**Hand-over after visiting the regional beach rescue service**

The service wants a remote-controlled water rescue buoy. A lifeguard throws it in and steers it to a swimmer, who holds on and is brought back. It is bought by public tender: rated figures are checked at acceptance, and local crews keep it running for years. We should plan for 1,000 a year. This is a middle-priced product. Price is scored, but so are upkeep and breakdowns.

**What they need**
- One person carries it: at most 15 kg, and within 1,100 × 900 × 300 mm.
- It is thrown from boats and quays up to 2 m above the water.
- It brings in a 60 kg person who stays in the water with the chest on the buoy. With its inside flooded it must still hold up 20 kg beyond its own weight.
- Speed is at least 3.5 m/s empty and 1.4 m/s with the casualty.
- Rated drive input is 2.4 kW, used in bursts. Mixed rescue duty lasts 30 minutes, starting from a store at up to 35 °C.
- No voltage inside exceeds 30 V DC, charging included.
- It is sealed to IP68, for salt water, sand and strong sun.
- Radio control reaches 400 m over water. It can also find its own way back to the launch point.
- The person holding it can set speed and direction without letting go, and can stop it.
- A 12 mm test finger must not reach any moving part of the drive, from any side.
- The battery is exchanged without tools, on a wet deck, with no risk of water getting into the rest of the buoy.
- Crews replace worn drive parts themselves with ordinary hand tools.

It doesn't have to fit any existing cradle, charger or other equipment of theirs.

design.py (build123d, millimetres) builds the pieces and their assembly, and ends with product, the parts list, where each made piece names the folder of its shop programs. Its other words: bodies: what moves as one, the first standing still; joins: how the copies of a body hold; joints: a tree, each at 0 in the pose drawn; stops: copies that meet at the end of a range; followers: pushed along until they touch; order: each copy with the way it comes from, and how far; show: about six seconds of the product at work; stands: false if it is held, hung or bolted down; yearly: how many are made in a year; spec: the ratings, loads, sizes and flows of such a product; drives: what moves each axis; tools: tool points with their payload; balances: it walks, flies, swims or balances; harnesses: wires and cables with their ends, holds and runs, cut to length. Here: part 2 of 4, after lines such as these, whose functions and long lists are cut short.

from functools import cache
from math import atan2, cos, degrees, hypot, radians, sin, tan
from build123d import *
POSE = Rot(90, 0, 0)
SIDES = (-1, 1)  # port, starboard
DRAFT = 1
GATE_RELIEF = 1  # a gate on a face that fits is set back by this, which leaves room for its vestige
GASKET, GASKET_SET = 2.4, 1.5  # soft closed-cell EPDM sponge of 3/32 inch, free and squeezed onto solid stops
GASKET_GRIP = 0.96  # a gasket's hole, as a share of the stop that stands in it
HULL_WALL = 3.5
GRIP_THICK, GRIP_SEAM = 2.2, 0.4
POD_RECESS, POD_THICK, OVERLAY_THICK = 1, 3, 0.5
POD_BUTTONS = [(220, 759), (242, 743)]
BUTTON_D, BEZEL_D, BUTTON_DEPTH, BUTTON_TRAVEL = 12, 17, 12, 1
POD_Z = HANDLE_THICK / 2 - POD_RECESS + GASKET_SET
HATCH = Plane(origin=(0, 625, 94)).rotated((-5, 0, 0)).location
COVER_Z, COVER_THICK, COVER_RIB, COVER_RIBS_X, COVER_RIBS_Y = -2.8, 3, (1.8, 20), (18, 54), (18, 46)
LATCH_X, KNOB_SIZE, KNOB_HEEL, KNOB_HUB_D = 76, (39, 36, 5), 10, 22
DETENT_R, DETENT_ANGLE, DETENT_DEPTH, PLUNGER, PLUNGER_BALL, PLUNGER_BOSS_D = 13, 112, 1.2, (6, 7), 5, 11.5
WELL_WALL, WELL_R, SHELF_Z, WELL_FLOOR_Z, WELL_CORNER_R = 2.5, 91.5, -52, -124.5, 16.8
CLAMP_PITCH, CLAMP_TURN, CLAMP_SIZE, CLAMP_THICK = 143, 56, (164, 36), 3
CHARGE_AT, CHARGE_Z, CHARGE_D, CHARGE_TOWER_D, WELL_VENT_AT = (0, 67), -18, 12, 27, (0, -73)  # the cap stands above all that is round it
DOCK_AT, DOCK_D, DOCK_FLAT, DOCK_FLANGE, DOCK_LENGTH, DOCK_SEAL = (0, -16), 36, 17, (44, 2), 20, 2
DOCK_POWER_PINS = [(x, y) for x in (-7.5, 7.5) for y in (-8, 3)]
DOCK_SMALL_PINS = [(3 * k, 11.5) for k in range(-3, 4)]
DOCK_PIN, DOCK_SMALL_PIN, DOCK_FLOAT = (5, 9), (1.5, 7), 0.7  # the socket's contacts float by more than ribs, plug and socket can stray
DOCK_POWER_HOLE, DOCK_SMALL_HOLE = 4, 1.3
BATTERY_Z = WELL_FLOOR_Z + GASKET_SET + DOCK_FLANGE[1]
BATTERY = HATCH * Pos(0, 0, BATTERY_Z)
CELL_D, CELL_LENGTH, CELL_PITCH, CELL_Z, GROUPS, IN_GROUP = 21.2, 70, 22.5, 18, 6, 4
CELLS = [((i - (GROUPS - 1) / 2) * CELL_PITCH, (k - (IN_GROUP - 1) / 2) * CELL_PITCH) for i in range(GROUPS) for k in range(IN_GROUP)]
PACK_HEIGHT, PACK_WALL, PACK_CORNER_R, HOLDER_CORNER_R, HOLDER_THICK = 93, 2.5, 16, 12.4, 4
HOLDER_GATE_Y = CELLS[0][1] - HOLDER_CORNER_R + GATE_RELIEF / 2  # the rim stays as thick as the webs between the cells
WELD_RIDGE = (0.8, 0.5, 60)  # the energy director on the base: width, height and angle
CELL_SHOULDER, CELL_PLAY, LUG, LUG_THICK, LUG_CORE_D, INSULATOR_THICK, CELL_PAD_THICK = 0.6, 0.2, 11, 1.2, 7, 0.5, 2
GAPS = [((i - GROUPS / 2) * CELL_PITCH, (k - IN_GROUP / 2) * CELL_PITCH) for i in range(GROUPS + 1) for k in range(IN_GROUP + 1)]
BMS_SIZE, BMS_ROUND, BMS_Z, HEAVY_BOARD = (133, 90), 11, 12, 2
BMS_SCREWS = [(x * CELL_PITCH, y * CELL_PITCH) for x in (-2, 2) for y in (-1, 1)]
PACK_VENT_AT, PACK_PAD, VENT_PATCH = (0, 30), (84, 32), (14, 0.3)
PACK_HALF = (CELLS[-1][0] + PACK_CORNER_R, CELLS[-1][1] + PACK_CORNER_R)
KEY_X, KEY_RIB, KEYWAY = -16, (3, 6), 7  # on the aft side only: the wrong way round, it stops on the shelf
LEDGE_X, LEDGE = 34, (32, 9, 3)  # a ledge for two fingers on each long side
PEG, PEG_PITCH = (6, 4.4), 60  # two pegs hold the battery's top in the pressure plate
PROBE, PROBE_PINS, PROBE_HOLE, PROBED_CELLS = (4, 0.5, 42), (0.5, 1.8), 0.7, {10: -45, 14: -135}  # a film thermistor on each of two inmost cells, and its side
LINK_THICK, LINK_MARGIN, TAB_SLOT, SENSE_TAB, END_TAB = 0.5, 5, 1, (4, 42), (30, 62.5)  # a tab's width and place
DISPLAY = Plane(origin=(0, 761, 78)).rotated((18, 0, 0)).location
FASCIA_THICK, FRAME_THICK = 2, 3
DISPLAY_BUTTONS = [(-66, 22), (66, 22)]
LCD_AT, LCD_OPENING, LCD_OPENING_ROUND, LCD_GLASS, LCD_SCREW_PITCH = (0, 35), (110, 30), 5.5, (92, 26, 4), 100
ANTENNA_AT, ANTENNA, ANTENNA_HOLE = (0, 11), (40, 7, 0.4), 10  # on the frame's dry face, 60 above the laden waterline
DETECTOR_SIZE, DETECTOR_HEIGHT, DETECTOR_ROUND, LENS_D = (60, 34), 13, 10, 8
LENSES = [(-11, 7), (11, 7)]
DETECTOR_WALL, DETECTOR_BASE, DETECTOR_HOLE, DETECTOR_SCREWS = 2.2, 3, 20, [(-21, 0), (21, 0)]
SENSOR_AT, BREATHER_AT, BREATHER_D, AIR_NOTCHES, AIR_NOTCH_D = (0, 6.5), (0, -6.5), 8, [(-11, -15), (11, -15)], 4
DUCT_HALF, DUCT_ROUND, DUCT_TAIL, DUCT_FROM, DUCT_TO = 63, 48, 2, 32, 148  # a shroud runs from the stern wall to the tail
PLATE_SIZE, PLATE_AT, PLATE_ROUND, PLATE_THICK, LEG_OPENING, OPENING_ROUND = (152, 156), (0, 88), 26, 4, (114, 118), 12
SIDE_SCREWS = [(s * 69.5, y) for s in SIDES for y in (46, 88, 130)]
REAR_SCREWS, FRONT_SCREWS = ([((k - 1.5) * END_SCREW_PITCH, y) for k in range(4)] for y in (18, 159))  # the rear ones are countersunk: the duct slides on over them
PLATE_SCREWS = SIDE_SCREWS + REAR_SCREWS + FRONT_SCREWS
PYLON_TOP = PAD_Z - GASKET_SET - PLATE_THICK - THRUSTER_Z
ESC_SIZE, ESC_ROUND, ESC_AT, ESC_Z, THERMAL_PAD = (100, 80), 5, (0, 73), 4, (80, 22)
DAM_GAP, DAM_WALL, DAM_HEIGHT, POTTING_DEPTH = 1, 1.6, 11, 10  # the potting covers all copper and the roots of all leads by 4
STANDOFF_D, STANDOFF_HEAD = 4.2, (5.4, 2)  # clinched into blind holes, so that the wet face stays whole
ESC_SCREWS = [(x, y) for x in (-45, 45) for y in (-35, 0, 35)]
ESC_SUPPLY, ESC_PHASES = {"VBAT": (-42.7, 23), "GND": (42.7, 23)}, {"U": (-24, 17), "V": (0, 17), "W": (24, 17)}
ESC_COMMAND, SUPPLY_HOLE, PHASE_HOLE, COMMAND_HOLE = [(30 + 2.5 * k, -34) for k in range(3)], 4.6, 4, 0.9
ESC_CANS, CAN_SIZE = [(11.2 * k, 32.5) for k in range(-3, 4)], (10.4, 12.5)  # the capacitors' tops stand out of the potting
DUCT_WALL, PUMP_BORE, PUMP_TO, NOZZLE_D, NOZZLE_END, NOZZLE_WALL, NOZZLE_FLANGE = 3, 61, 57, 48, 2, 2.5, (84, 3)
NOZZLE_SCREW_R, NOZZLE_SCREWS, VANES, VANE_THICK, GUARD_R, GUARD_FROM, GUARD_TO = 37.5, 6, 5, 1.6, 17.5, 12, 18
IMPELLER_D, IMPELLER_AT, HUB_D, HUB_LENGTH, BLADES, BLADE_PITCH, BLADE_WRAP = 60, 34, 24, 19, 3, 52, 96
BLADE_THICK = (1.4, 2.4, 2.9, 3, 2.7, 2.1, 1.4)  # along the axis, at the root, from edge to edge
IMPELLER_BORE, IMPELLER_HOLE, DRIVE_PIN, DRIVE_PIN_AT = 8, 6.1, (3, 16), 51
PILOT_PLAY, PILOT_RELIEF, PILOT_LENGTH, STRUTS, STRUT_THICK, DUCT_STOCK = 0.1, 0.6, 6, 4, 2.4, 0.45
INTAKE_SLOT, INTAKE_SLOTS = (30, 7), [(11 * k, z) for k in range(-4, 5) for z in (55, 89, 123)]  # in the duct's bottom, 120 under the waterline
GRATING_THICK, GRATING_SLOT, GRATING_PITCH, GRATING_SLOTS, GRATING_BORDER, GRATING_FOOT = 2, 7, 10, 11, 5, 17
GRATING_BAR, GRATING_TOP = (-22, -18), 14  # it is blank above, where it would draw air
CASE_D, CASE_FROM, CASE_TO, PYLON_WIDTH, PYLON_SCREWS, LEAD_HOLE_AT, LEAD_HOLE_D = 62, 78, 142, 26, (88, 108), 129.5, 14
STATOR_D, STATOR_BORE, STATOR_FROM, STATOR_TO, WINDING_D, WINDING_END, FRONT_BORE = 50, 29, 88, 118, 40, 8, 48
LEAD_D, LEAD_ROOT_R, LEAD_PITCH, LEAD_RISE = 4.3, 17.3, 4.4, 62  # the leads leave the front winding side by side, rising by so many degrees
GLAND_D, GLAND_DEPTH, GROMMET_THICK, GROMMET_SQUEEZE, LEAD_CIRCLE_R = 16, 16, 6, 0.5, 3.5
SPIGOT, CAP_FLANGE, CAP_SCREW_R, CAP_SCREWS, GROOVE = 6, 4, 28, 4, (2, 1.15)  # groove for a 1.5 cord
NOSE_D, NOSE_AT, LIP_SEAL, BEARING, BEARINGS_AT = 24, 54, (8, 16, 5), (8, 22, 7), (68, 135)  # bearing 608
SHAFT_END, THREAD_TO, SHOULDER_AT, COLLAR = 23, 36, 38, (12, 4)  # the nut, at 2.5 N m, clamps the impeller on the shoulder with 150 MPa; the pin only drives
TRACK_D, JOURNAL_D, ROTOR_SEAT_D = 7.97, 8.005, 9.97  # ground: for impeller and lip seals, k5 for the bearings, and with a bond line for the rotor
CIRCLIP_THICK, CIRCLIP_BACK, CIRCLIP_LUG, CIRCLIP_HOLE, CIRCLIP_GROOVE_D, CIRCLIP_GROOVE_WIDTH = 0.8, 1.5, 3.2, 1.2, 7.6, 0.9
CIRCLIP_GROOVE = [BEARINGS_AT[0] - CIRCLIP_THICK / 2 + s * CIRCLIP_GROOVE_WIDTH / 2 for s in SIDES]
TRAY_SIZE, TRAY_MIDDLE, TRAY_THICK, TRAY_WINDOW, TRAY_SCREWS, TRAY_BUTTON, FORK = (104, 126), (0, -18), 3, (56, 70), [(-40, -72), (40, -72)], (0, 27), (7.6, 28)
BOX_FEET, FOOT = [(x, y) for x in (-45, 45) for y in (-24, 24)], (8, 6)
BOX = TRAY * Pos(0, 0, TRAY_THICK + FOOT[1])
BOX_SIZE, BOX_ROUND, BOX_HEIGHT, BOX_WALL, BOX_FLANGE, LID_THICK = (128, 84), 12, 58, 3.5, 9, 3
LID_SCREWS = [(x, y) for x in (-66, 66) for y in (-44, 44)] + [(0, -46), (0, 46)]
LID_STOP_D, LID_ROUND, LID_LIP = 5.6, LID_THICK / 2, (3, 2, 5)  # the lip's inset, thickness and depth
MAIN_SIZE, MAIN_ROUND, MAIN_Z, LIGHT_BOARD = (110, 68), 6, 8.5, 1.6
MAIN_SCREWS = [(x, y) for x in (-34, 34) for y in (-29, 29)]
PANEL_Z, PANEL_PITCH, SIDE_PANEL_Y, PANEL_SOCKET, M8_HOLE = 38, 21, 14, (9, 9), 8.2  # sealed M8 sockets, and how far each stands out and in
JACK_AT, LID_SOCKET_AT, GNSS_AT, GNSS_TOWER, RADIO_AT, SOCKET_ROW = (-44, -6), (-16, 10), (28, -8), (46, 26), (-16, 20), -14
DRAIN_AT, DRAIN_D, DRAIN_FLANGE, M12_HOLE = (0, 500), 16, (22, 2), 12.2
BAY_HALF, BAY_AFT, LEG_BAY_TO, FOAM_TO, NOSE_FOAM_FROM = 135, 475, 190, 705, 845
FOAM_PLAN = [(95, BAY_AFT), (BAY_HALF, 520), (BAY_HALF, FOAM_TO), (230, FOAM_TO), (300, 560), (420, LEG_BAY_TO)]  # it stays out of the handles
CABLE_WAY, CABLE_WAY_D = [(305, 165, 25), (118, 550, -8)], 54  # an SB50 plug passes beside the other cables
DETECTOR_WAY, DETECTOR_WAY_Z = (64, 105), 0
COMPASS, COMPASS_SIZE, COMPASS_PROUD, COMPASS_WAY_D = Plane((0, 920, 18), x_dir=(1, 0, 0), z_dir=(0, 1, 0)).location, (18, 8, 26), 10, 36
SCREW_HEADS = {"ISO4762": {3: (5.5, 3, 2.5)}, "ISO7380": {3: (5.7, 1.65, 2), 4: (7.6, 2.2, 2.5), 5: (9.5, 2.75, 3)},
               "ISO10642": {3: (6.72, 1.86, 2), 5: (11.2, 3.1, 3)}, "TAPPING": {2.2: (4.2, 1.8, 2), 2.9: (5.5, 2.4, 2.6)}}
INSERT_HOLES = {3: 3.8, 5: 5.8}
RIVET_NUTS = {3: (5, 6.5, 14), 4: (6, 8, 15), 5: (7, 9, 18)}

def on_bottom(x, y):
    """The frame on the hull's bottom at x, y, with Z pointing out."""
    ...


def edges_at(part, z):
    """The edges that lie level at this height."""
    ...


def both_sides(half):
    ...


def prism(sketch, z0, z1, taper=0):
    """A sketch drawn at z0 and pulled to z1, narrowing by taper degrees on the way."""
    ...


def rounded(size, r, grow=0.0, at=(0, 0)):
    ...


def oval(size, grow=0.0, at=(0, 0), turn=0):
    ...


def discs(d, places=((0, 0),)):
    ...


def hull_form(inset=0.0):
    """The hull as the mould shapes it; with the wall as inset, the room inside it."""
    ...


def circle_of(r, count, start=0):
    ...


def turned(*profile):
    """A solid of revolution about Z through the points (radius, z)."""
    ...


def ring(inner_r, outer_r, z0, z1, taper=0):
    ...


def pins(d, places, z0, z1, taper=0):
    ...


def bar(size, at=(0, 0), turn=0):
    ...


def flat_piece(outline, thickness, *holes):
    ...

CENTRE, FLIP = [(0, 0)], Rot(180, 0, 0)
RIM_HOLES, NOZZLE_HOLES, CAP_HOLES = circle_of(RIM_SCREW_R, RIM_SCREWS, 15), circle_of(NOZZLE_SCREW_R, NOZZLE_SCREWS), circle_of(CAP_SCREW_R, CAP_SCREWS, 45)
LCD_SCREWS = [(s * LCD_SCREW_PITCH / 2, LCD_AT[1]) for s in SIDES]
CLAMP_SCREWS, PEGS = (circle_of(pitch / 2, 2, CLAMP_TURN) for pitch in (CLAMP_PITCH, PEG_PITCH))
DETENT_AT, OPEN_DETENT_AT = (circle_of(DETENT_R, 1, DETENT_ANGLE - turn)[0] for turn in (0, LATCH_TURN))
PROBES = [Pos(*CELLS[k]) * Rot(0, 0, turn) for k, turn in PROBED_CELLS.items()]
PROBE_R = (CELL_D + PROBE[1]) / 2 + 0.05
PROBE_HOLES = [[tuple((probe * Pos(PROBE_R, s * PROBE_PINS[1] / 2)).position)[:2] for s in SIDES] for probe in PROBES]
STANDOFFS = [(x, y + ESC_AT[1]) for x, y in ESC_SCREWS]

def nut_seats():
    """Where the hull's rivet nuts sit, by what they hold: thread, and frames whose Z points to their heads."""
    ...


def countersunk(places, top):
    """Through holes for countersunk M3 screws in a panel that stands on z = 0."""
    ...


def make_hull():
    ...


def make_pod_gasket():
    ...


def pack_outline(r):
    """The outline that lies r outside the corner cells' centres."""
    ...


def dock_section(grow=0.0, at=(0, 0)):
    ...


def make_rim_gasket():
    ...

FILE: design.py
def make_pressure_plate():
    return flat_piece(oval(CLAMP_SIZE), CLAMP_THICK, discs(5.3, circle_of(CLAMP_PITCH / 2, 2)), discs(PEG[0] + 0.4, circle_of(PEG_PITCH / 2, 2)))


def make_battery_pad():
    return flat_piece(rounded(PACK_PAD, 5), GASKET, discs(PEG[0] + 2, circle_of(PEG_PITCH / 2, 2)))


def case_form(inset):
    with BuildPart() as form:
        add(prism(pack_outline(PACK_CORNER_R - inset), PACK_WALL, PACK_HEIGHT - inset, 0.55))
        fillet(form.faces().sort_by(Axis.Z)[-1].edges(), 4 - inset)
    return form.part


def make_battery_case():
    with BuildPart() as case:
        add(case_form(0))
        # The key, the two finger ledges and the pegs
        add(prism(oval((2 * KEY_RIB[1], KEY_RIB[0]), at=(KEY_X, -PACK_HALF[1]), turn=90), PACK_WALL, SHELF_Z - BATTERY_Z, 0.55))
        add([prism(rounded((LEDGE[0], 2 * LEDGE[1]), 4, at=(-s * LEDGE_X, s * PACK_HALF[1])), PACK_HEIGHT - LEDGE[2], PACK_HEIGHT, DRAFT) for s in SIDES])
        add(pins(PEG[0], PEGS, PACK_HEIGHT, PACK_HEIGHT + PEG[1], DRAFT))
        chamfer(case.edges().group_by(Axis.Z)[-1], 1)
        add(case_form(PACK_WALL), mode=Mode.SUBTRACT)
    return case.part


def make_battery_base():
    tongue, rest = PACK_CORNER_R - PACK_WALL - 0.1, ring(3.1, 4.8, PACK_WALL, BMS_Z, DRAFT)
    with BuildPart() as base:
        add(flat_piece(pack_outline(PACK_CORNER_R), PACK_WALL, discs(DOCK_D + 0.2, [DOCK_AT]), discs(4, [PACK_VENT_AT])))
        add(prism(pack_outline(tongue) - pack_outline(tongue - 1.6), PACK_WALL, PACK_WALL + 2.5))
        # The energy director runs under the middle of the case's rim, and is drawn as moulded: it melts into the rim.
        (width, height, angle), seam = WELD_RIDGE, PACK_CORNER_R - PACK_WALL / 2
        add(prism(pack_outline(seam + width / 2) - pack_outline(seam - width / 2), PACK_WALL, PACK_WALL + height, angle / 2))
        # Tubes round the screw heads take the cells' weight straight from the holder's posts.
        with Locations(*BMS_SCREWS):
            add(rest)
    return base.part


SENSE_TABS = [(k * CELL_PITCH, SENSE_TAB[1]) for k in range(-2, 3)]
INNER_GAPS = [(x, y) for x, y in GAPS if abs(x) < CELLS[-1][0] and abs(y) < CELLS[-1][1]]


def holder_frame():
    """The cells' ends lie on z = 0. Every other group stands on its shoulders, on higher lugs."""
    outline, free = pack_outline(HOLDER_CORNER_R), [(k * GAPS[-1][0], 0) for k in (-1, 0, 1)]  # no lugs at the end tabs and the thermistors
    with BuildSketch() as lugs:
        with Locations(*(at for at in GAPS if at not in free)):
            Rectangle(LUG, LUG)
        add(outline, mode=Mode.INTERSECT)
    with BuildPart() as frame:
        add(prism(outline, 0, HOLDER_THICK, 0.55))
        add(pins(CELL_D + CELL_PLAY, CELLS, 0, HOLDER_THICK, -DRAFT), mode=Mode.SUBTRACT)
        add(prism(lugs.sketch, 0, -LUG_THICK))
        add(prism(lugs.sketch & discs(CELL_D + 2 * CELL_PLAY, [at for k, at in enumerate(CELLS) if k // IN_GROUP % 2]), 0, CELL_SHOULDER))
        add(pins(LUG_CORE_D, [at for at in INNER_GAPS if at not in BMS_SCREWS + free], 0, HOLDER_THICK, -DRAFT), mode=Mode.SUBTRACT)
        # Each sense tab has a way across its lug, and a slot through the frame.
        add([cut for x, y in SENSE_TABS for cut in (prism(bar((SENSE_TAB[0] + 2, LUG + 1), (x, GAPS[-1][1])), 0, -LUG_THICK),
                                                    prism(bar((SENSE_TAB[0] + 0.6, 3 * LINK_THICK), (x, y)), 0, HOLDER_THICK, -0.55))], mode=Mode.SUBTRACT)
    return frame.part


def make_cell_holder():
    post = CELL_Z - BMS_Z - HEAVY_BOARD
    with BuildPart() as holder:
        add(holder_frame())
        add([probe * prism(bar((2, PROBE[0] + 1), (PROBE_R - 0.3, 0)), 0, HOLDER_THICK, -DRAFT) for probe in PROBES], mode=Mode.SUBTRACT)
        add(pins(6, BMS_SCREWS, 0, -post, DRAFT))
        add(pins(2.4, BMS_SCREWS, -post, HOLDER_THICK, 0.5), mode=Mode.SUBTRACT)
    return holder.part


def make_top_holder():
    """Its corners centre it in the narrow end of the case; between two of them the gate's side is set back."""
    with BuildPart() as holder:
        add(holder_frame())
        split(bisect_by=Plane.ZX.offset(HOLDER_GATE_Y).rotated((-0.55, 0, 0)), keep=Keep.TOP)
    return holder.part


def make_link_insulator():
    """It sticks under the holder's lugs, between the links and the board."""
    return flat_piece(rounded((2 * END_TAB[1] - 2, 2 * SENSE_TAB[1] - 2), 3), INSULATOR_THICK, discs(6.5, BMS_SCREWS), discs(14))


def link_outline(size):
    """A link across two groups has a window round each lug between them."""
    with BuildSketch() as outline:
        RectangleRounded(*size, 2)
        if min(size) > CELL_PITCH:
            with GridLocations(0, CELL_PITCH, 1, IN_GROUP - 1):
                RectangleRounded(LUG + 1, LUG + 1, 0.5, mode=Mode.SUBTRACT)
    return outline.sketch


def cell_link(size, tab, reach, drop):
    """A strip on the cells' ends, with a tab that stands reach from its middle along Y and is bent down by drop."""
    root = size[1] / 2 - 1
    with BuildPart() as link:
        add(flat_piece(link_outline(size), LINK_THICK))
        with BuildSketch(Plane.YZ):
            with BuildLine():
                FilletPolyline((root, 0), (reach - LINK_THICK / 2, 0), (reach - LINK_THICK / 2, -drop), radius=LINK_THICK)
                FilletPolyline((root, LINK_THICK), (reach + LINK_THICK / 2, LINK_THICK), (reach + LINK_THICK / 2, -drop), radius=2 * LINK_THICK)
                Line((root, 0), (root, LINK_THICK))
                Line((reach - LINK_THICK / 2, -drop), (reach + LINK_THICK / 2, -drop))
            make_face()
        extrude(amount=tab / 2, both=True)
    return link.part


LINK_LENGTH, LINK_DROP = (IN_GROUP - 1) * CELL_PITCH + 2 * LINK_MARGIN, CELL_Z - LINK_THICK - BMS_Z + 1.5
TOP_LINK = ((CELL_PITCH + 2 * LINK_MARGIN, LINK_LENGTH), *SENSE_TAB, LINK_DROP + LINK_THICK + CELL_LENGTH)
BOTTOM_LINK = (*TOP_LINK[:3], LINK_DROP)
END_LINK = ((LINK_LENGTH, 2 * LINK_MARGIN - 2), END_TAB[0], END_TAB[1] - CELLS[-1][0], LINK_DROP)


def make_top_link():
    return cell_link(*TOP_LINK)


def make_bottom_link():
    return cell_link(*BOTTOM_LINK)


def make_end_link():
    return cell_link(*END_LINK)


def make_cell_pad():
    return flat_piece(pack_outline(9), CELL_PAD_THICK)


# Each tab lies against the inner wall of its slot: length, place and turn
TAB_PLAY = (TAB_SLOT - LINK_THICK) / 2 - 0.05
TAB_SLOTS = [(SENSE_TAB[0] + 1, (x, y + TAB_PLAY), 0) for x, y in SENSE_TABS] + [(END_TAB[0] + 1, (s * (END_TAB[1] + TAB_PLAY), 0), 90) for s in SIDES]


def make_protection_board():
    socket = [Pos(*DOCK_AT) * discs(d, places) for d, places in ((DOCK_POWER_HOLE, DOCK_POWER_PINS), (DOCK_SMALL_HOLE, DOCK_SMALL_PINS))]
    return flat_piece(rounded(BMS_SIZE, BMS_ROUND), HEAVY_BOARD, discs(3.2, BMS_SCREWS), *socket, *(discs(PROBE_HOLE, pair) for pair in PROBE_HOLES),
                      *(oval((length, TAB_SLOT), at=at, turn=turn) for length, at, turn in TAB_SLOTS))


def make_speed_controller():
    return flat_piece(rounded(ESC_SIZE, ESC_ROUND), HEAVY_BOARD, discs(3.2, ESC_SCREWS), discs(SUPPLY_HOLE, ESC_SUPPLY.values()), discs(PHASE_HOLE, ESC_PHASES.values()), discs(COMMAND_HOLE, ESC_COMMAND))


def make_potting_dam():
    """Four ribs centre it on the board."""
    with BuildPart() as dam:
        add(prism(rounded(ESC_SIZE, ESC_ROUND, DAM_GAP + DAM_WALL), 0, DAM_HEIGHT, 0.55))
        add(dam_room(DAM_HEIGHT), mode=Mode.SUBTRACT)
    return dam.part


def dam_room(depth):
    ribs = [(a * (ESC_SIZE[0] / 2 + DAM_GAP + 0.2), b * (ESC_SIZE[1] / 2 + DAM_GAP + 0.2)) for a, b in ((-1, 0), (1, 0), (0, -1), (0, 1))]
    with BuildPart() as room:
        add(prism(rounded(ESC_SIZE, ESC_ROUND, DAM_GAP), 0, depth, 0.55))
        add(pins(2 * DAM_GAP, ribs, 0, depth, -0.55), mode=Mode.SUBTRACT)
    return room.part


def make_main_board():
    return flat_piece(rounded(MAIN_SIZE, MAIN_ROUND), LIGHT_BOARD, discs(3.2, MAIN_SCREWS))


def socket_seats():
    """The sockets' frames on the box's drafted walls, Z pointing out: five aft, then port and starboard."""
    lean = PANEL_Z * tan(radians(DRAFT))
    aft = [Pos(k * PANEL_PITCH, -BOX_SIZE[1] / 2 - lean, PANEL_Z) * Rot(90 + DRAFT, 0, 0) for k in range(-2, 3)]
    return aft + [Pos(s * (BOX_SIZE[0] / 2 + lean), SIDE_PANEL_Y, PANEL_Z) * Rot(0, s * (90 + DRAFT), 0) for s in SIDES]


def box_form(inset):
    with BuildPart() as form:
        add(prism(rounded(BOX_SIZE, BOX_ROUND, -inset), inset, BOX_HEIGHT, -DRAFT))
        fillet(form.faces().sort_by(Axis.Z)[0].edges(), 5 - inset)
    return form.part


def lid_outline():
    return rounded(BOX_SIZE, 0, BOX_FLANGE + 1)


def make_control_box(drilled=True):
    with BuildPart() as box:
        add([box_form(0), prism(lid_outline(), BOX_HEIGHT, BOX_HEIGHT - BOX_WALL, DRAFT)])
        fillet(box.faces().filter_by(Plane.XY).sort_by(Axis.Z)[-2].inner_wires()[0].edges(), BOX_WALL / 2)
        add(pins(7.5, LID_SCREWS, BOX_HEIGHT, BOX_HEIGHT - 11, DRAFT))
        add(box_form(BOX_WALL), mode=Mode.SUBTRACT)
        add([pins(FOOT[0], BOX_FEET, 0, -FOOT[1], DRAFT), pins(6.5, MAIN_SCREWS, BOX_WALL, MAIN_Z, DRAFT), pins(LID_STOP_D, LID_SCREWS, BOX_HEIGHT, BOX_HEIGHT + GASKET_SET, DRAFT)])
        add([pins(INSERT_HOLES[3] + 0.08, BOX_FEET, -FOOT[1], 1, 0.55), pins(2.4, MAIN_SCREWS, MAIN_Z, 1.5, 0.5), pins(2.4, LID_SCREWS, BOX_HEIGHT + GASKET_SET, BOX_HEIGHT - 9.5, 0.5)], mode=Mode.SUBTRACT)
        if drilled:
            add([seat * pins(M8_HOLE, CENTRE, 1, -BOX_WALL - 1) for seat in socket_seats()], mode=Mode.SUBTRACT)
    return box.part


def tower_form(inset):
    d, height = GNSS_TOWER
    with BuildPart() as form:
        add(pins(d - 2 * inset, [GNSS_AT], LID_THICK + height - inset, 0, -3))
        fillet(form.edges().sort_by(Axis.Z)[-1], LID_ROUND + LID_THICK - inset)
    return form.part


def make_box_lid():
    """Its tower lifts the satellite receiver as high as will pass under the hatch's seat."""
    with BuildPart() as lid:
        add([flat_piece(lid_outline(), LID_THICK, discs(3.4, LID_SCREWS), discs(M8_HOLE, [JACK_AT, LID_SOCKET_AT])), tower_form(0)])
        fillet(edges_at(lid, LID_THICK).filter_by(GeomType.CIRCLE).sort_by(SortBy.RADIUS)[-1], LID_ROUND)
        add([tower_form(LID_THICK), pins(M12_HOLE, [GNSS_AT], GNSS_TOWER[1], GNSS_TOWER[1] + LID_THICK)], mode=Mode.SUBTRACT)
        fillet(edges_at(lid, 0).filter_by(GeomType.CIRCLE).sort_by(SortBy.RADIUS)[-1], LID_ROUND + LID_THICK)
        inset, thick, deep = LID_LIP
        add(prism(rounded(BOX_SIZE, BOX_ROUND, -inset) - rounded(BOX_SIZE, BOX_ROUND, -inset - thick), 0, -deep, DRAFT))
        fillet(lid.edges(Select.LAST).group_by(Axis.Z)[-1], thick / 2)
    return lid.part


def tray_blank():
    y, (slot, mouth), front = TRAY_BUTTON[1], FORK, TRAY_MIDDLE[1] + TRAY_SIZE[1] / 2
    with BuildSketch() as blank:
        add(rounded(TRAY_SIZE, 9, at=TRAY_MIDDLE))
        add([rounded(TRAY_WINDOW, 10, at=(0, TRAY_MIDDLE[1] - 10)), discs(4.5, TRAY_SCREWS), discs(slot, [TRAY_BUTTON])], mode=Mode.SUBTRACT)
        Polygon(*both_sides([(slot / 2, y), (slot / 2, y + 7), (mouth / 2, front)]), align=None, mode=Mode.SUBTRACT)
    return blank.sketch


def make_box_tray():
    """It lies with its countersinks down."""
    with BuildPart() as tray:
        add(flat_piece(tray_blank(), TRAY_THICK))
        add(countersunk(BOX_FEET, TRAY_THICK), mode=Mode.SUBTRACT)
    return tray.part


def make_box_gasket():
    return flat_piece(lid_outline(), GASKET, rounded(BOX_SIZE, BOX_ROUND, -2.5), discs(GASKET_GRIP * LID_STOP_D, LID_SCREWS))


def plate_blank():
    return rounded(PLATE_SIZE, PLATE_ROUND, at=PLATE_AT) - discs(5.5, SIDE_SCREWS + FRONT_SCREWS) - discs(GLAND_D, [(0, LEAD_HOLE_AT)])


def make_cooling_plate():
    with BuildPart() as plate:
        add(flat_piece(plate_blank(), PLATE_THICK))
        add(pins(STANDOFF_HEAD[0], STANDOFFS, PLATE_THICK, PLATE_THICK - STANDOFF_HEAD[1]), mode=Mode.SUBTRACT)
        with Locations(*(Pos(0, y, PLATE_THICK) for y in PYLON_SCREWS), *(Pos(x, y) * FLIP for x, y in REAR_SCREWS)):
            CounterSinkHole(2.75, SCREW_HEADS["ISO10642"][5][0] / 2, counter_sink_angle=90)
    return plate.part


def make_plate_gasket():
    return flat_piece(rounded(PLATE_SIZE, PLATE_ROUND, 1.5, PLATE_AT), GASKET, rounded(LEG_OPENING, OPENING_ROUND, at=PLATE_AT), discs(GASKET_GRIP * RIVET_NUTS[5][1], PLATE_SCREWS))


def make_thermal_pad():
    return flat_piece(rounded(THERMAL_PAD, 3), ESC_Z + 1)


def case_outline(top=PYLON_TOP):
    with BuildSketch() as outline:
        Circle(CASE_D / 2)
        Rectangle(PYLON_WIDTH, top, align=(Align.CENTER, Align.MIN))
        fillet(outline.vertices().filter_by(lambda v: 1 < v.Y < CASE_D / 2), 6)
    return outline.sketch


PYLON = Plane((0, PYLON_TOP, 0), x_dir=(-1, 0, 0), z_dir=(0, 1, 0)).location  # the pylon's top face, Y forward
PYLON_SEALS = [(8, y) for y in PYLON_SCREWS] + [(GLAND_D + 2, LEAD_HOLE_AT)]  # bore and place of each O-ring
CAP_THREAD, PYLON_THREAD = (8, 11), (14, 18)  # depth tapped and drilled


def tapped(d, pitch, depths):
    """A blind tapped hole, down from z = 0."""
    core = (d - pitch) / 2
    return turned((0, 0), (d / 2, 0), (d / 2, -depths[0]), (core, -depths[0]), (core, -depths[1]), (0, -depths[1] - 0.6 * core))


def make_motor_case():
    with BuildPart() as case:
        add(prism(case_outline(), CASE_FROM, CASE_TO))
        add(turned((0, CASE_FROM), (STATOR_D / 2 + 0.5, CASE_FROM), (STATOR_D / 2, CASE_FROM + 0.5), (STATOR_D / 2, STATOR_TO), (FRONT_BORE / 2, STATOR_TO),
                   (FRONT_BORE / 2, CASE_TO - 0.5), (FRONT_BORE / 2 + 0.5, CASE_TO), (0, CASE_TO)), mode=Mode.SUBTRACT)
        add([end * Pos(x, y) * tapped(3, 0.5, CAP_THREAD) for end in (Pos(0, 0, CASE_TO), Pos(0, 0, CASE_FROM) * FLIP) for x, y in CAP_HOLES], mode=Mode.SUBTRACT)
        add([PYLON * Pos(0, y) * tapped(5, 0.8, PYLON_THREAD) for y in PYLON_SCREWS], mode=Mode.SUBTRACT)
        # The lead hole lies ahead of the stator's shoulder. Its inner edge is broken
        gland, hole = GLAND_D / 2, LEAD_HOLE_D / 2
        add(PYLON * Pos(0, LEAD_HOLE_AT) * turned((0, 0), (gland + 0.3, 0), (gland, -0.3), (gland, -GLAND_DEPTH), (hole, -GLAND_DEPTH), (hole, -PYLON_TOP), (0, -PYLON_TOP)), mode=Mode.SUBTRACT)
        add([PYLON * Pos(0, y) * ring(bore / 2, bore / 2 + GROOVE[0], 0, -GROOVE[1]) for bore, y in PYLON_SEALS], mode=Mode.SUBTRACT)
    return case.part


def spigot_profile(bore, face, way):
    """A cap's spigot with its O-ring groove and lead-in, from the flange outward."""
    r = bore / 2 - 0.025
    return [(radius, face + way * z) for radius, z in ((r, 0), (r, 1.5), (r - GROOVE[1], 1.5), (r - GROOVE[1], 1.5 + GROOVE[0]), (r, 1.5 + GROOVE[0]), (r, SPIGOT - 0.5), (r - 0.5, SPIGOT))]


SEAL_CAP_OUTSIDE = [(NOSE_D / 2 - 0.8, NOSE_AT), (NOSE_D / 2, NOSE_AT + 0.8), (NOSE_D / 2, NOSE_AT + PILOT_LENGTH + 2), (24, CASE_FROM - CAP_FLANGE), (CASE_D / 2, CASE_FROM - CAP_FLANGE), (CASE_D / 2, CASE_FROM)]
SEAL_CAP_INSIDE = [(WINDING_D / 2 + 0.75, CASE_FROM + SPIGOT), (WINDING_D / 2 + 0.75, CASE_FROM), (BEARING[1] / 2 + 0.5, CASE_FROM), (BEARING[1] / 2, CASE_FROM - 0.5),
                   (BEARING[1] / 2, BEARINGS_AT[0]), (LIP_SEAL[1] / 2 + 0.5, BEARINGS_AT[0]), (LIP_SEAL[1] / 2, BEARINGS_AT[0] - 1), (LIP_SEAL[1] / 2, NOSE_AT + 2), (5, NOSE_AT + 2), (5, NOSE_AT)]
FRONT_CAP_BOSS, FRONT_CAP_THICK = (14, BEARINGS_AT[1] - 0.5), 4
FRONT_CAP_INSIDE = [(BEARING[1] / 2 + 0.5, FRONT_CAP_BOSS[1]), (BEARING[1] / 2, BEARINGS_AT[1]), (BEARING[1] / 2, CASE_TO + 0.5), (8, CASE_TO + 0.5), (8, CASE_TO + 1.5), (0, CASE_TO + 1.5)]


def make_seal_cap():
    with BuildPart() as cap:
        add(turned(*SEAL_CAP_OUTSIDE, *spigot_profile(STATOR_D, CASE_FROM, 1), *SEAL_CAP_INSIDE))
        add(pins(3.4, CAP_HOLES, NOSE_AT, CASE_FROM), mode=Mode.SUBTRACT)
    return cap.part


def make_front_cap():
    end = CASE_TO + FRONT_CAP_THICK
    with BuildPart() as cap:
        add(turned((0, end), (CASE_D / 2, end), (CASE_D / 2, CASE_TO), *spigot_profile(FRONT_BORE, CASE_TO, -1), (FRONT_CAP_BOSS[0], CASE_TO - SPIGOT), FRONT_CAP_BOSS, *FRONT_CAP_INSIDE))
        add(pins(3.4, CAP_HOLES, CASE_TO, end), mode=Mode.SUBTRACT)
    return cap.part


SHAFT_REAR = [(2.3, SHAFT_END), (3, SHAFT_END + 0.7), (3, SHOULDER_AT), (3.7, SHOULDER_AT), (TRACK_D / 2, SHOULDER_AT + 1), (TRACK_D / 2, CIRCLIP_GROOVE[0]), (JOURNAL_D / 2, CIRCLIP_GROOVE[1]),
              (JOURNAL_D / 2, BEARINGS_AT[0] + BEARING[2]), (4.9, BEARINGS_AT[0] + BEARING[2]), (4.9, STATOR_FROM - COLLAR[1]), (COLLAR[0] / 2, STATOR_FROM - COLLAR[1])]
SHAFT_FRONT = [(3.5, CASE_TO), (JOURNAL_D / 2, CASE_TO - 0.5), (JOURNAL_D / 2, BEARINGS_AT[1]), (4.9, BEARINGS_AT[1]), (4.9, STATOR_TO + 1),
               (ROTOR_SEAT_D / 2, STATOR_TO), (ROTOR_SEAT_D / 2, STATOR_FROM), (COLLAR[0] / 2, STATOR_FROM)]


def make_shaft():
    with BuildPart() as shaft:
        add(turned((0, SHAFT_END), *SHAFT_REAR, *SHAFT_FRONT[::-1], (0, CASE_TO)))
        add([ring(2.3, 4, THREAD_TO, SHOULDER_AT), ring(CIRCLIP_GROOVE_D / 2, COLLAR[0] / 2, *CIRCLIP_GROOVE)], mode=Mode.SUBTRACT)
        with Locations((0, 0, DRIVE_PIN_AT)):
            Cylinder(DRIVE_PIN[0] / 2, COLLAR[0], rotation=(0, 90, 0), mode=Mode.SUBTRACT)
    return shaft.part


def blade_station(angle):
    """The axial plane at this angle from a blade's middle, with its origin on the blade's helix."""
    return Plane((0, 0, HUB_LENGTH / 2 + BLADE_PITCH * angle / 360), x_dir=(cos(radians(angle)), sin(radians(angle)), 0), z_dir=(sin(radians(angle)), -cos(radians(angle)), 0))


def make_impeller(bored=True):
    with BuildPart() as blade:
        for k, thick in enumerate(BLADE_THICK):
            with BuildSketch(blade_station(BLADE_WRAP * (k / (len(BLADE_THICK) - 1) - 0.5))):
                tip = 0.5 + thick / 7
                Polygon((HUB_D / 2 - 2, -thick / 2 - 0.2), (IMPELLER_D / 2 + 1, -tip), (IMPELLER_D / 2 + 1, tip), (HUB_D / 2 - 2, thick / 2 + 0.2), align=None)
        loft()
        add(pins(IMPELLER_D, CENTRE, 0, HUB_LENGTH), mode=Mode.INTERSECT)
    with BuildPart() as impeller:
        add(pins(HUB_D, CENTRE, 0, HUB_LENGTH))
        with PolarLocations(0, BLADES, 60):
            add(blade.part)
        add(prism(bar((DRIVE_PIN[1] + 1, DRIVE_PIN[0] + 0.2)), DRIVE_PIN_AT - DRIVE_PIN[0] / 2 - 0.6 - IMPELLER_AT, HUB_LENGTH), mode=Mode.SUBTRACT)
        if bored:
            with Locations((0, 0, HUB_LENGTH)):
                CounterBoreHole(IMPELLER_HOLE / 2, IMPELLER_BORE / 2, IMPELLER_AT + HUB_LENGTH - SHOULDER_AT)
    return impeller.part


def duct_side(y):
    """The duct's sides lean in toward the bottom by the draft."""
    return DUCT_HALF - (PYLON_TOP - y) * tan(radians(0.6))

def duct_outline(inset, top=PYLON_TOP):
    with BuildSketch() as outline:
        Polygon(*both_sides([(duct_side(y) - inset, y) for y in (inset - DUCT_HALF, top)]), align=None)
        fillet(outline.vertices().group_by(Axis.Y)[0], DUCT_ROUND - inset)
    return outline.sketch


def duct_room(wall=DUCT_FROM + DUCT_WALL, mouth=DUCT_TO):
    """The intake chamber, or the room in the shroud; each widens toward its mouth by the draft."""
    with BuildPart() as room:
        add(prism(duct_outline(DUCT_WALL + 0.5, PYLON_TOP + 3), wall, mouth, -0.55))
        fillet(edges_at(room, wall).sort_by(Axis.Y)[:-1], DUCT_WALL / 2)
        split(bisect_by=Plane(PYLON), keep=Keep.BOTTOM)
    return room.part


def pump_bore():
    """As moulded."""
    return pins(PUMP_BORE - 2 * DUCT_STOCK, CENTRE, NOSE_AT, DUCT_FROM, -0.55)


def collar_opening(grow=0.0):
    return oval((NOSE_D + 2 * PILOT_RELIEF, NOSE_D + 2 * PILOT_PLAY), grow, turn=90)


def make_duct(bored=True):
    bore, wall = PUMP_BORE / 2, DUCT_FROM + DUCT_WALL
    with BuildPart() as duct:
        add(prism(duct_outline(0), DUCT_TAIL, DUCT_TO))
        add(PYLON * prism(rounded((PLATE_SIZE[0], 104), 8, at=PLATE_AT), 0, -DUCT_WALL))
        fillet(duct.edges(Select.NEW).filter_by(Axis.Z).group_by(Axis.Y)[0], DUCT_WALL / 2)
        add([duct_room(), duct_room(DUCT_FROM, DUCT_TAIL)], mode=Mode.SUBTRACT)
        add([PYLON * prism(oval(INTAKE_SLOT, at=at, turn=90), -PYLON_TOP - DUCT_HALF, -PYLON_TOP - DUCT_HALF / 2, DRAFT) for at in INTAKE_SLOTS], mode=Mode.SUBTRACT)
        # Pump ring with its bell mouth, the bosses and the pilot rim of the nozzle
        add([ring(bore - 1, bore + 3.6, wall, PUMP_TO, DRAFT), ring(NOZZLE_FLANGE[0] / 2 + 0.1, NOZZLE_FLANGE[0] / 2 + 2, DUCT_FROM, DUCT_FROM - 1.5, 10)])
        fillet(edges_at(duct, wall).sort_by(SortBy.LENGTH)[-1], DUCT_WALL / 2)
        boss = prism(oval((14, 8), at=(-3, 0)), wall, wall + 6.5, DRAFT)
        with PolarLocations(NOZZLE_SCREW_R, NOZZLE_SCREWS):
            add(boss)
        add([pump_bore(), turned((0, NOSE_AT), (bore, NOSE_AT), (bore + 0.6, PUMP_TO - 1.2), (bore + 2, PUMP_TO), (0, PUMP_TO))], mode=Mode.SUBTRACT)
        # The collar on the motor's nose, and its struts; the flanges' holes are wide, so that the collar alone places the ring sideways
        collar, front = NOSE_D / 2 + PILOT_RELIEF, NOSE_AT + PILOT_LENGTH
        strut = prism(oval((bore + 3 - collar, STRUT_THICK)), NOSE_AT, front, 3)
        with PolarLocations((bore + collar) / 2 + 1.7, STRUTS, 45):
            add(strut)
        add(prism(discs(2 * (collar + STRUT_THICK)) - collar_opening(-DUCT_STOCK), NOSE_AT, front, 0.55))
        if bored:
            add([pins(PUMP_BORE, CENTRE, DUCT_FROM, NOSE_AT), prism(collar_opening(), NOSE_AT, front)], mode=Mode.SUBTRACT)
        add([pins(INSERT_HOLES[3], NOZZLE_HOLES, DUCT_FROM, DUCT_FROM + 7), PYLON * pins(6, SIDE_SCREWS, 0, -DUCT_WALL)], mode=Mode.SUBTRACT)
    return duct.part


NOZZLE_HUB_END = 20
NOZZLE_GATE_Y = NOZZLE_FLANGE[0] / 2 - GATE_RELIEF
# The vanes' trailing edge runs level across the guard ring, which so ends square, at its full thickness.
VANE_EDGE = [(0, NOZZLE_HUB_END), (HUB_D / 2 + 0.2, NOZZLE_HUB_END), *((GUARD_R + s * 1.5, GUARD_FROM) for s in SIDES), (NOZZLE_D / 2, NOZZLE_END), (0, NOZZLE_END)]


def nozzle_bore():
    return turned((0, NOZZLE_END), (NOZZLE_D / 2, NOZZLE_END), (PUMP_BORE / 2, DUCT_FROM), (0, DUCT_FROM))


def make_nozzle():
    flange, hub = DUCT_FROM - NOZZLE_FLANGE[1], HUB_D / 2
    with BuildPart() as nozzle:
        vane = prism(bar((PUMP_BORE / 2 - hub + 2, VANE_THICK)), DUCT_FROM, NOZZLE_END, -0.6)
        with PolarLocations((PUMP_BORE / 2 + hub) / 2, VANES, 90):
            add(vane)
        # A ring between the vanes keeps fingers from the impeller.
        add(ring(GUARD_R - 1, GUARD_R + 1, NOZZLE_END, GUARD_TO, DRAFT))
        add(turned((hub - 1, NOZZLE_HUB_END), *VANE_EDGE[1:-1], (NOZZLE_D / 2 + 1, NOZZLE_END), (PUMP_BORE / 2 + 1, DUCT_FROM), (hub - 1, DUCT_FROM)), mode=Mode.INTERSECT)
        add(turned((NOZZLE_D / 2, NOZZLE_END), (NOZZLE_D / 2 + NOZZLE_WALL, NOZZLE_END), (PUMP_BORE / 2 + NOZZLE_WALL - 0.7, flange), (NOZZLE_FLANGE[0] / 2, flange), (NOZZLE_FLANGE[0] / 2, DUCT_FROM), (PUMP_BORE / 2, DUCT_FROM)))
        # The hub's tail cone, hollow over the impeller's nut
        add(turned((0, 6), (3, 7), VANE_EDGE[1], (hub, DUCT_FROM), (hub - 2.2, DUCT_FROM), (hub - 2.5, NOZZLE_HUB_END + 0.5), (1.5, 9.3), (0, 9)))
        add(pins(3.4, NOZZLE_HOLES, flange, DUCT_FROM), mode=Mode.SUBTRACT)
        # A flat keeps the gate off the duct's pilot rim.
        split(bisect_by=Plane.ZX.offset(NOZZLE_GATE_Y), keep=Keep.BOTTOM)
    return nozzle.part


GRATING_HALF = duct_side(PYLON_TOP - 2 * GRATING_THICK)


def grating_slots():
    """Two rows of upright slots that follow the duct's U."""
    slots, corner, r = [], DUCT_HALF - DUCT_ROUND, DUCT_ROUND - GRATING_BORDER - GRATING_SLOT / 2
    for k in range(GRATING_SLOTS):
        x = (k - (GRATING_SLOTS - 1) / 2) * GRATING_PITCH
        low = round(-corner - (r ** 2 - max(abs(x) + 1 - corner, 0) ** 2) ** 0.5 - GRATING_SLOT / 2)
        slots += [oval((b - a, GRATING_SLOT), at=(x, (a + b) / 2), turn=90) for a, b in ((low, GRATING_BAR[0]), (GRATING_BAR[1], GRATING_TOP))]
    return slots


def grating_foot(start):
    """The foot that lies on the cooling plate, from start forward."""
    end = DUCT_TO + GRATING_FOOT
    with BuildSketch() as foot:
        add(bar((2 * GRATING_HALF, end - start), (0, (start + end) / 2)))
        fillet(foot.vertices().group_by(Axis.Y)[-1], 10)
        add(discs(5.5, FRONT_SCREWS), mode=Mode.SUBTRACT)
    return foot.sketch


def make_grating():
    bend = 2 * GRATING_THICK
    with BuildPart() as grating:
        add(Pos(0, 0, DUCT_TO) * flat_piece(duct_outline(0, PYLON_TOP - bend), GRATING_THICK, *grating_slots()))
        with BuildSketch(Plane.YZ), Locations((PYLON_TOP - bend, DUCT_TO + bend)):
            Circle(bend)
            Circle(bend - GRATING_THICK, mode=Mode.SUBTRACT)
            Rectangle(bend, bend, align=(Align.MIN, Align.MAX), mode=Mode.INTERSECT)
        extrude(amount=GRATING_HALF, both=True)
        add(PYLON * prism(grating_foot(DUCT_TO + bend), 0, -GRATING_THICK))
    return grating.part


# Bought parts


def hexagon(across, z0, z1):
    with BuildSketch() as outline:
        RegularPolygon(across / 2, 6, major_radius=False)
    return prism(outline.sketch, z0, z1)


def bought(solids, hollows=()):
    with BuildPart() as part:
        add(solids)
        if hollows:
            add(hollows, mode=Mode.SUBTRACT)
    return part.part


def make_screw(standard, d, length):
    head, high, key = SCREW_HEADS[standard][d]
    r, tip = d / 2, [(d / 2, 0.12 * d - length), (0.38 * d, -length), (0, -length)]
    if standard == "ISO4762":
        return bought(turned((0, high), (head / 2 - 0.3, high), (head / 2, high - 0.3), (head / 2, 0), (r, 0), *tip), hexagon(key, high, high / 2))
    if standard == "ISO10642":
        return bought(turned((0, 0), (head / 2, 0), (r, -high), *tip), hexagon(key, 0, -0.7 * high))
    dome = [(0, high), (0.22 * head, high), (0.44 * head, 0.45 * high), (head / 2, 0.15 * high), (head / 2, 0), (r, 0)]
    if standard == "ISO7380":
        return bought(turned(*dome, *tip), hexagon(key, high, 0.4 * high))
    return bought(turned(*dome, (r, 0.8 * d - length), (0.1 * d, -length), (0, -length)), [prism(bar((key, key / 4), turn=turn), high, 0.45 * high) for turn in (0, 90)])


def make_rivet_nut(m):
    body, head, length = RIVET_NUTS[m]
    return turned((0, -length), (body / 2, -length), (body / 2, 0), (head / 2, 0), (head / 2, GASKET_SET), (m / 2 + 0.2, GASKET_SET), (m / 2 + 0.2, -4), (m / 2, -4), (m / 2, 0.8 - length), (0, 0.8 - length))


def make_o_ring(bore, cord):
    with BuildPart() as seal:
        Torus((bore + cord) / 2, cord / 2)
    return seal.part


def make_washer(bore, outside, thickness):
    return ring(bore / 2, outside / 2, 0, thickness)


def make_circlip():
    """As it sits in its groove: widest at its back, with an eye at each end."""
    r, offset, slit, eyes = CIRCLIP_GROOVE_D / 2, 0.3, 1, [(s * CIRCLIP_LUG / 2, (CIRCLIP_GROOVE_D + CIRCLIP_LUG) / 2) for s in SIDES]
    reach = r + CIRCLIP_LUG
    outline = discs(2 * (r + CIRCLIP_BACK - offset), [(0, -offset)]) + rounded((2 * CIRCLIP_LUG - slit, reach), 1, at=(0, reach / 2))
    return flat_piece(outline, CIRCLIP_THICK, discs(CIRCLIP_GROOVE_D), bar((slit, 2 * reach), (0, reach)), discs(CIRCLIP_HOLE, eyes))


def make_shoulder_washer(bore, outside, shoulder):
    """Its shoulder stands on a rivet nut, and sets the room under its flange."""
    return bought([ring(bore / 2, bore / 2 + 1.5, 0, shoulder), ring(bore / 2, outside / 2, shoulder, shoulder + 1)])


LEAD_PLACES = circle_of(LEAD_CIRCLE_R, 3, -30)[::-1]


def make_grommet():
    """Drawn free: it is squeezed into its seat and onto the leads."""
    r = GLAND_D / 2 + GROMMET_SQUEEZE
    return bought(turned((0, 0), (GLAND_D / 2, 0), (r, 1), (r, GROMMET_THICK), (0, GROMMET_THICK)), pins(LEAD_D, LEAD_PLACES, 0, GROMMET_THICK))


def make_lead_potting():
    return flat_piece(discs(GLAND_D), GLAND_DEPTH - GROMMET_THICK + PLATE_THICK, discs(LEAD_D + 0.1, LEAD_PLACES))


def make_hull_foam():
    """Poured through the hatch round inflatable cores, with the hull in a cradle that holds its shape."""
    start, end = (Vector(p) for p in CABLE_WAY)
    cable_way = Plane(start, z_dir=end - start) * pins(CABLE_WAY_D, CENTRE, 0, (end - start).length)
    with BuildPart() as foam:
        with BuildSketch():
            Polygon(*both_sides(FOAM_PLAN)[::-1], align=None)
        extrude(amount=130, both=True)
        add([cable_way, cable_way.mirror(Plane.YZ), prism(rounded((DETECTOR_WAY[0], 2 * DETECTOR_WAY[1]), 15, at=(0, BAY_AFT)), DETECTOR_WAY_Z, 130)], mode=Mode.SUBTRACT)
        add(hull_form(HULL_WALL), mode=Mode.INTERSECT)
    return foam.part


def make_nose_foam():
    """Poured with the hull nose down, round a core that leaves the compass's socket."""
    with BuildPart() as foam:
        with Locations((0, NOSE_FOAM_FROM)):
            Box(400, 200, 260, align=(Align.CENTER, Align.MIN, Align.CENTER))
        add([COMPASS * make_compass(), COMPASS * pins(COMPASS_WAY_D, CENTRE, COMPASS_PROUD, -100, -3),
             *(seat * pins(RIVET_NUTS[4][0], CENTRE, 0, -RIVET_NUTS[4][2]) for seat in nut_seats()["bumper"][1])], mode=Mode.SUBTRACT)
        add(hull_form(HULL_WALL), mode=Mode.INTERSECT)
    return foam.part


def make_compass():
    return prism(rounded(COMPASS_SIZE[:2], 2), 0, COMPASS_SIZE[2], DRAFT)


def make_nut(d, across, height):
    return bought(hexagon(across, 0, height), pins(d, CENTRE, 0, height))


def make_lock_nut():
    return bought([hexagon(10, 0, 5.2), turned((0, 5.2), (4.7, 5.2), (4, 7), (0, 7))], pins(6, CENTRE, 0, 7))


def make_insert(m, length):
    return ring(m / 2, m / 2 + 0.5, 0, -length)


def make_standoff():
    """Its head is drawn as clinched, a little into the plate."""
    head, sunk = STANDOFF_HEAD
    return bought([ring(1.5, STANDOFF_D / 2, 0, ESC_Z), ring(1.5, head / 2 + 0.03, 0, -sunk)])


def make_plunger():
    d, length = PLUNGER
    return bought(pins(d, CENTRE, 0, -length), pins(PLUNGER_BALL + 0.1, CENTRE, 0, 1 - length))


def make_plunger_ball():
    with BuildPart() as ball:
        Sphere(PLUNGER_BALL / 2)
    return ball.part


def make_thermistor():
    """Its film lies round a cell that stands on the origin."""
    width, thick, length = PROBE
    film = ring(PROBE_R - thick / 2, PROBE_R + thick / 2, CELL_Z - 1, CELL_Z + length) & prism(bar((CELL_D, width), (PROBE_R, 0)), 0, PACK_HEIGHT)
    return bought([film, *(prism(bar((0.3, PROBE_PINS[0]), (PROBE_R, s * PROBE_PINS[1] / 2)), BMS_Z - 1, CELL_Z) for s in SIDES)])


def make_potting():
    # The rooms of the small parts that it buries are left out
    top = ESC_Z + HEAVY_BOARD
    leads = [pins(d, places, top, POTTING_DEPTH) for d, places in ((6.6, ESC_SUPPLY.values()), (4.4, ESC_PHASES.values()), (1.2, ESC_COMMAND))]
    return bought(dam_room(POTTING_DEPTH), [prism(rounded(ESC_SIZE, ESC_ROUND), ESC_Z, top), prism(rounded(THERMAL_PAD, 3), 0, ESC_Z), pins(STANDOFF_D, ESC_SCREWS, 0, ESC_Z),
                                            pins(SCREW_HEADS["ISO4762"][3][0], ESC_SCREWS, top, top + SCREW_HEADS["ISO4762"][3][1]), *leads,
                                            *(prism(bar(CAN_SIZE[:1] * 2, at), top, POTTING_DEPTH) for at in ESC_CANS)])


def make_thumb_screw():
    return turned((0, 4), (9.5, 4), (10, 3.5), (10, 0), (2.5, 0), (2.5, -10), (0, -10))


def make_panel_socket():
    out, within = PANEL_SOCKET
    return bought([pins(8, CENTRE, -within, out), hexagon(11, 0, 3)], pins(6, CENTRE, 3.5, out))


def make_hull_plug():
    return bought([turned((0, -10), (6, -10), (6, 0), (9, 0), (9, 1.5), (7, 3), (0, 3))], hexagon(6, 3, -1))


def make_drain_socket():
    return bought([ring(6, DRAIN_D / 2, 0, -9), ring(6, DRAIN_FLANGE[0] / 2, 0, DRAIN_FLANGE[1])])


def make_bearing_ring(outer):
    edge, gap, width = BEARING[outer] / 2, 0.05 * outer, BEARING[2]
    race = turned((edge, 0), (6.3 + gap, 0), (6.3 + gap, width / 2 - 2), (5.5 + gap, width / 2), (6.3 + gap, width / 2 + 2), (6.3 + gap, width), (edge, width))
    return bought(race, [ring(6, 9.6, z, z + 0.3) for z in (0, width - 0.3)]) if outer else race


def make_lip_seal():
    bore, outside, width = LIP_SEAL
    return turned((bore / 2 - 0.15, 1), (bore / 2 + 1, 0.5), (bore / 2 + 1.3, width - 1.5), (outside / 2 - 1.2, width - 1.5), (outside / 2 - 1.2, 0), (outside / 2, 0), (outside / 2, width), (bore / 2 + 0.3, width))


def make_stator():
    """It enters from the rear, leads first: they run through the empty bore and out of the pylon, and are drawn on until the core meets its shoulder, short of their hole."""
    return bought([ring(STATOR_BORE / 2, STATOR_D / 2 - 0.02, STATOR_FROM, STATOR_TO), ring(STATOR_BORE / 2 + 1, WINDING_D / 2, STATOR_FROM - WINDING_END, STATOR_TO + WINDING_END)])


def make_rotor():
    return ring(5, STATOR_BORE / 2 - 0.5, STATOR_FROM, STATOR_TO)


def make_cell():
    r = CELL_D / 2
    return turned((0, 0), (r, 0), (r, CELL_LENGTH - CELL_SHOULDER), (5, CELL_LENGTH - CELL_SHOULDER), (5, CELL_LENGTH), (0, CELL_LENGTH))


def make_switch_body(bezel):
    r = BUTTON_D / 2
    return turned((0, -BUTTON_DEPTH), (r, -BUTTON_DEPTH), (r, 0), (bezel / 2, 0), (bezel / 2 - 1, 2), (r - 0.9, 2), (r - 0.9, -2 - BUTTON_TRAVEL), (0, -2 - BUTTON_TRAVEL))


def make_switch_cap():
    with BuildPart() as cap:
        add(pins(BUTTON_D - 2, CENTRE, -2, 4.5))
        fillet(cap.edges().sort_by(Axis.Z)[-1], 2.5)
    return cap.part


def make_lcd():
    *glass, thick = LCD_GLASS
    return bought([prism(bar(glass), 0, -thick), prism(rounded((LCD_SCREW_PITCH + 6, glass[1]), 2), -thick, -thick - 1.6), prism(bar((9, 5)), -thick - 1.6, -thick - 6)],
                  pins(2.5, [(x, 0) for x, _ in LCD_SCREWS], 0, -10))


def make_body_sensor():
    with BuildPart() as sensor:
        add(pins(LENS_D, LENSES, DETECTOR_BASE, DETECTOR_HEIGHT + 0.4))
        fillet(sensor.edges().group_by(Axis.Z)[-1], 1)
        add([prism(rounded((32, 11), 2, at=SENSOR_AT), DETECTOR_BASE, DETECTOR_BASE + 3), prism(bar((7.5, 4.5), SENSOR_AT), 0, DETECTOR_BASE)])
    return sensor.part


def contact_pins(size, places):
    r, length = size[0] / 2, size[1]
    return [Pos(x, y) * turned((0, 0), (r, 0), (r, length - r), (r / 3, length), (0, length)) for x, y in places]


def make_dock():
    top = DOCK_FLANGE[1]
    return bought([pins(DOCK_FLANGE[0], CENTRE, 0, -top), prism(dock_section(), -top, -DOCK_LENGTH), *contact_pins(DOCK_PIN, DOCK_POWER_PINS), *contact_pins(DOCK_SMALL_PIN, DOCK_SMALL_PINS)])


def make_battery_socket():
    # Its sprung contacts are left out of the rooms in which they float
    (x, y), (d, length) = DOCK_SMALL_PINS[-1], DOCK_SMALL_PIN
    rooms = [(discs(DOCK_PIN[0] + 2 * DOCK_FLOAT, DOCK_POWER_PINS), DOCK_PIN[1]), (oval((2 * x + d, d), DOCK_FLOAT, (0, y)), length)]
    return bought([pins(DOCK_D, CENTRE, 0, BMS_Z), pins(DOCK_D + 4, CENTRE, PACK_WALL, PACK_WALL + 1.5)],
                  [hollow for room, deep in rooms for hollow in (prism(room, 0.8, deep + 1), prism(room, 0.8, 0, -45))])


def make_charging_socket():
    r = CHARGE_D / 2
    return turned((0, -16), (r, -16), (r, 0), (r + 2.5, 0), (r + 2.5, 2), (r, 2), (r, 10), (r - 2, 10), (r - 2, 3), (0, 3))


def make_charging_cap():
    r = CHARGE_D / 2
    return bought(turned((r, 2), (r + 2.5, 2), (r + 2.5, 12), (r + 1.5, 13), (0, 13), (0, 10.5), (r, 10.5)), pins(3, circle_of(r + 3.2, 10), 4, 13))


def make_antenna():
    return bought([prism(bar(ANTENNA[:2]), 0, -ANTENNA[2]), pins(3, CENTRE, 0, -2)])


def make_antenna_jack():
    return bought([pins(8, CENTRE, -9, 0), hexagon(11, 0, 2.5), pins(6.3, CENTRE, 2.5, 10)], pins(4.6, CENTRE, 8, 10))


def make_gnss():
    return turned((0, -9), (6, -9), (6, 0), (23, 0), (23, 9), (19, 14), (0, 15))


def placed(piece, frames, places=CENTRE, z=0.0, turn=Pos()):
    """Copies of a piece at these places and this height in each frame."""
    return [POSE * frame * Pos(x, y, z) * turn * piece for frame in frames for x, y in places]


HULL = Pos()
FASCIA_Z, FRAME_Z = -FASCIA_THICK, -FASCIA_THICK - FRAME_THICK
SQUEEZE = (GASKET_SET - GASKET) / 2  # gaskets are drawn at their free thickness
LATCHES = [HATCH * Rot(0, 0, turn) * Pos(LATCH_X, 0) for turn in (180, 0)]
BUTTONS = [Pos(side * x, y, POD_Z + POD_THICK) for side in SIDES for x, y in POD_BUTTONS] + [DISPLAY * Pos(x, y, FASCIA_Z) for x, y in DISPLAY_BUTTONS]
BUTTON_NAMES = ["port stop", "turn to port", "starboard stop", "turn to starboard", "power", "return home"]
STOP_BUTTONS, PLAIN_BUTTONS = BUTTONS[:4:2], BUTTONS[1:4:2] + BUTTONS[4:]
# The copies of switches and their caps, in the order of the buttons
SWITCHES, CAPS = ([f"Stop {kind.lower()}-1", f"{kind}-1", f"Stop {kind.lower()}-2", *(f"{kind}-{k}" for k in (2, 3, 4))] for kind in ("Switch", "Button"))
PLUNGERS = [latch * Pos(*DETENT_AT, COVER_Z + COVER_THICK) for latch in LATCHES]
WELL_VENT = HATCH * Pos(*WELL_VENT_AT, SHELF_Z)
CLAMP_Z = PACK_HEIGHT + GASKET_SET
LID = BOX * Pos(0, 0, BOX_HEIGHT + GASKET_SET)
DOCK = BATTERY * Pos(*DOCK_AT)
CELL_TOP = CELL_Z + CELL_LENGTH
GRIP_SET, BUMPER_SET = GRIP_THICK - 0.3, 3.1  # squeezed
GNSS_Z = LID_THICK + GNSS_TOWER[1]
PANEL_SEATS = [*(BOX * seat for seat in socket_seats()), LID * Pos(*LID_SOCKET_AT, LID_THICK)]
PANEL_POLES = [4, 8, 5, 3, 4, 4, 4, 6]  # of the M8 sockets, in the order of their seats
PANEL_SOCKETS = [f"Socket {poles}-{PANEL_POLES[:k + 1].count(poles)}" for k, poles in enumerate(PANEL_POLES)]


def panel_sockets(poles):
    return placed(make_panel_socket(), [seat for seat, count in zip(PANEL_SEATS, PANEL_POLES) if count == poles])


def both_hands(z, thickness):
    """The frames of a flat piece that is turned over for the port side."""
    return [Pos(0, 0, z + thickness) * Rot(0, 180, 0), Pos(0, 0, z)]


if __name__ == "__main__":
    seats = {name: frames for name, (_, frames) in nut_seats().items()}
    cell, lip_seal, inner_ring, outer_ring = make_cell(), make_lip_seal(), make_bearing_ring(outer=False), make_bearing_ring(outer=True)
    cap_screw, rim_gasket, pod_gasket, end_link = make_screw("ISO7380", 3, 10), make_rim_gasket(), make_pod_gasket(), make_end_link()
    drain, panel_screw, clamp_turn = on_bottom(*DRAIN_AT), make_screw("ISO10642", 3, 16), Rot(0, 0, CLAMP_TURN)
    assembly = Compound(children=[
        POSE * make_hull(),  # Hull-1
        *placed(make_rivet_nut(3), seats["display"] + seats["pods"] + seats["detector"] + seats["grips"]),  # Rivet nut M3
        *placed(make_rivet_nut(4), seats["rim"] + seats["bumper"] + seats["tray"]),  # Rivet nut M4
        *placed(make_rivet_nut(5), seats["plates"]),  # Rivet nut M5
        *placed(make_hull_plug(), [WELL_VENT]),  # Vent
        *placed(make_nut(12, 15, 3), [WELL_VENT], z=-WELL_WALL, turn=FLIP),  # Vent nut
        *placed(make_drain_socket(), [drain]),  # Drain socket
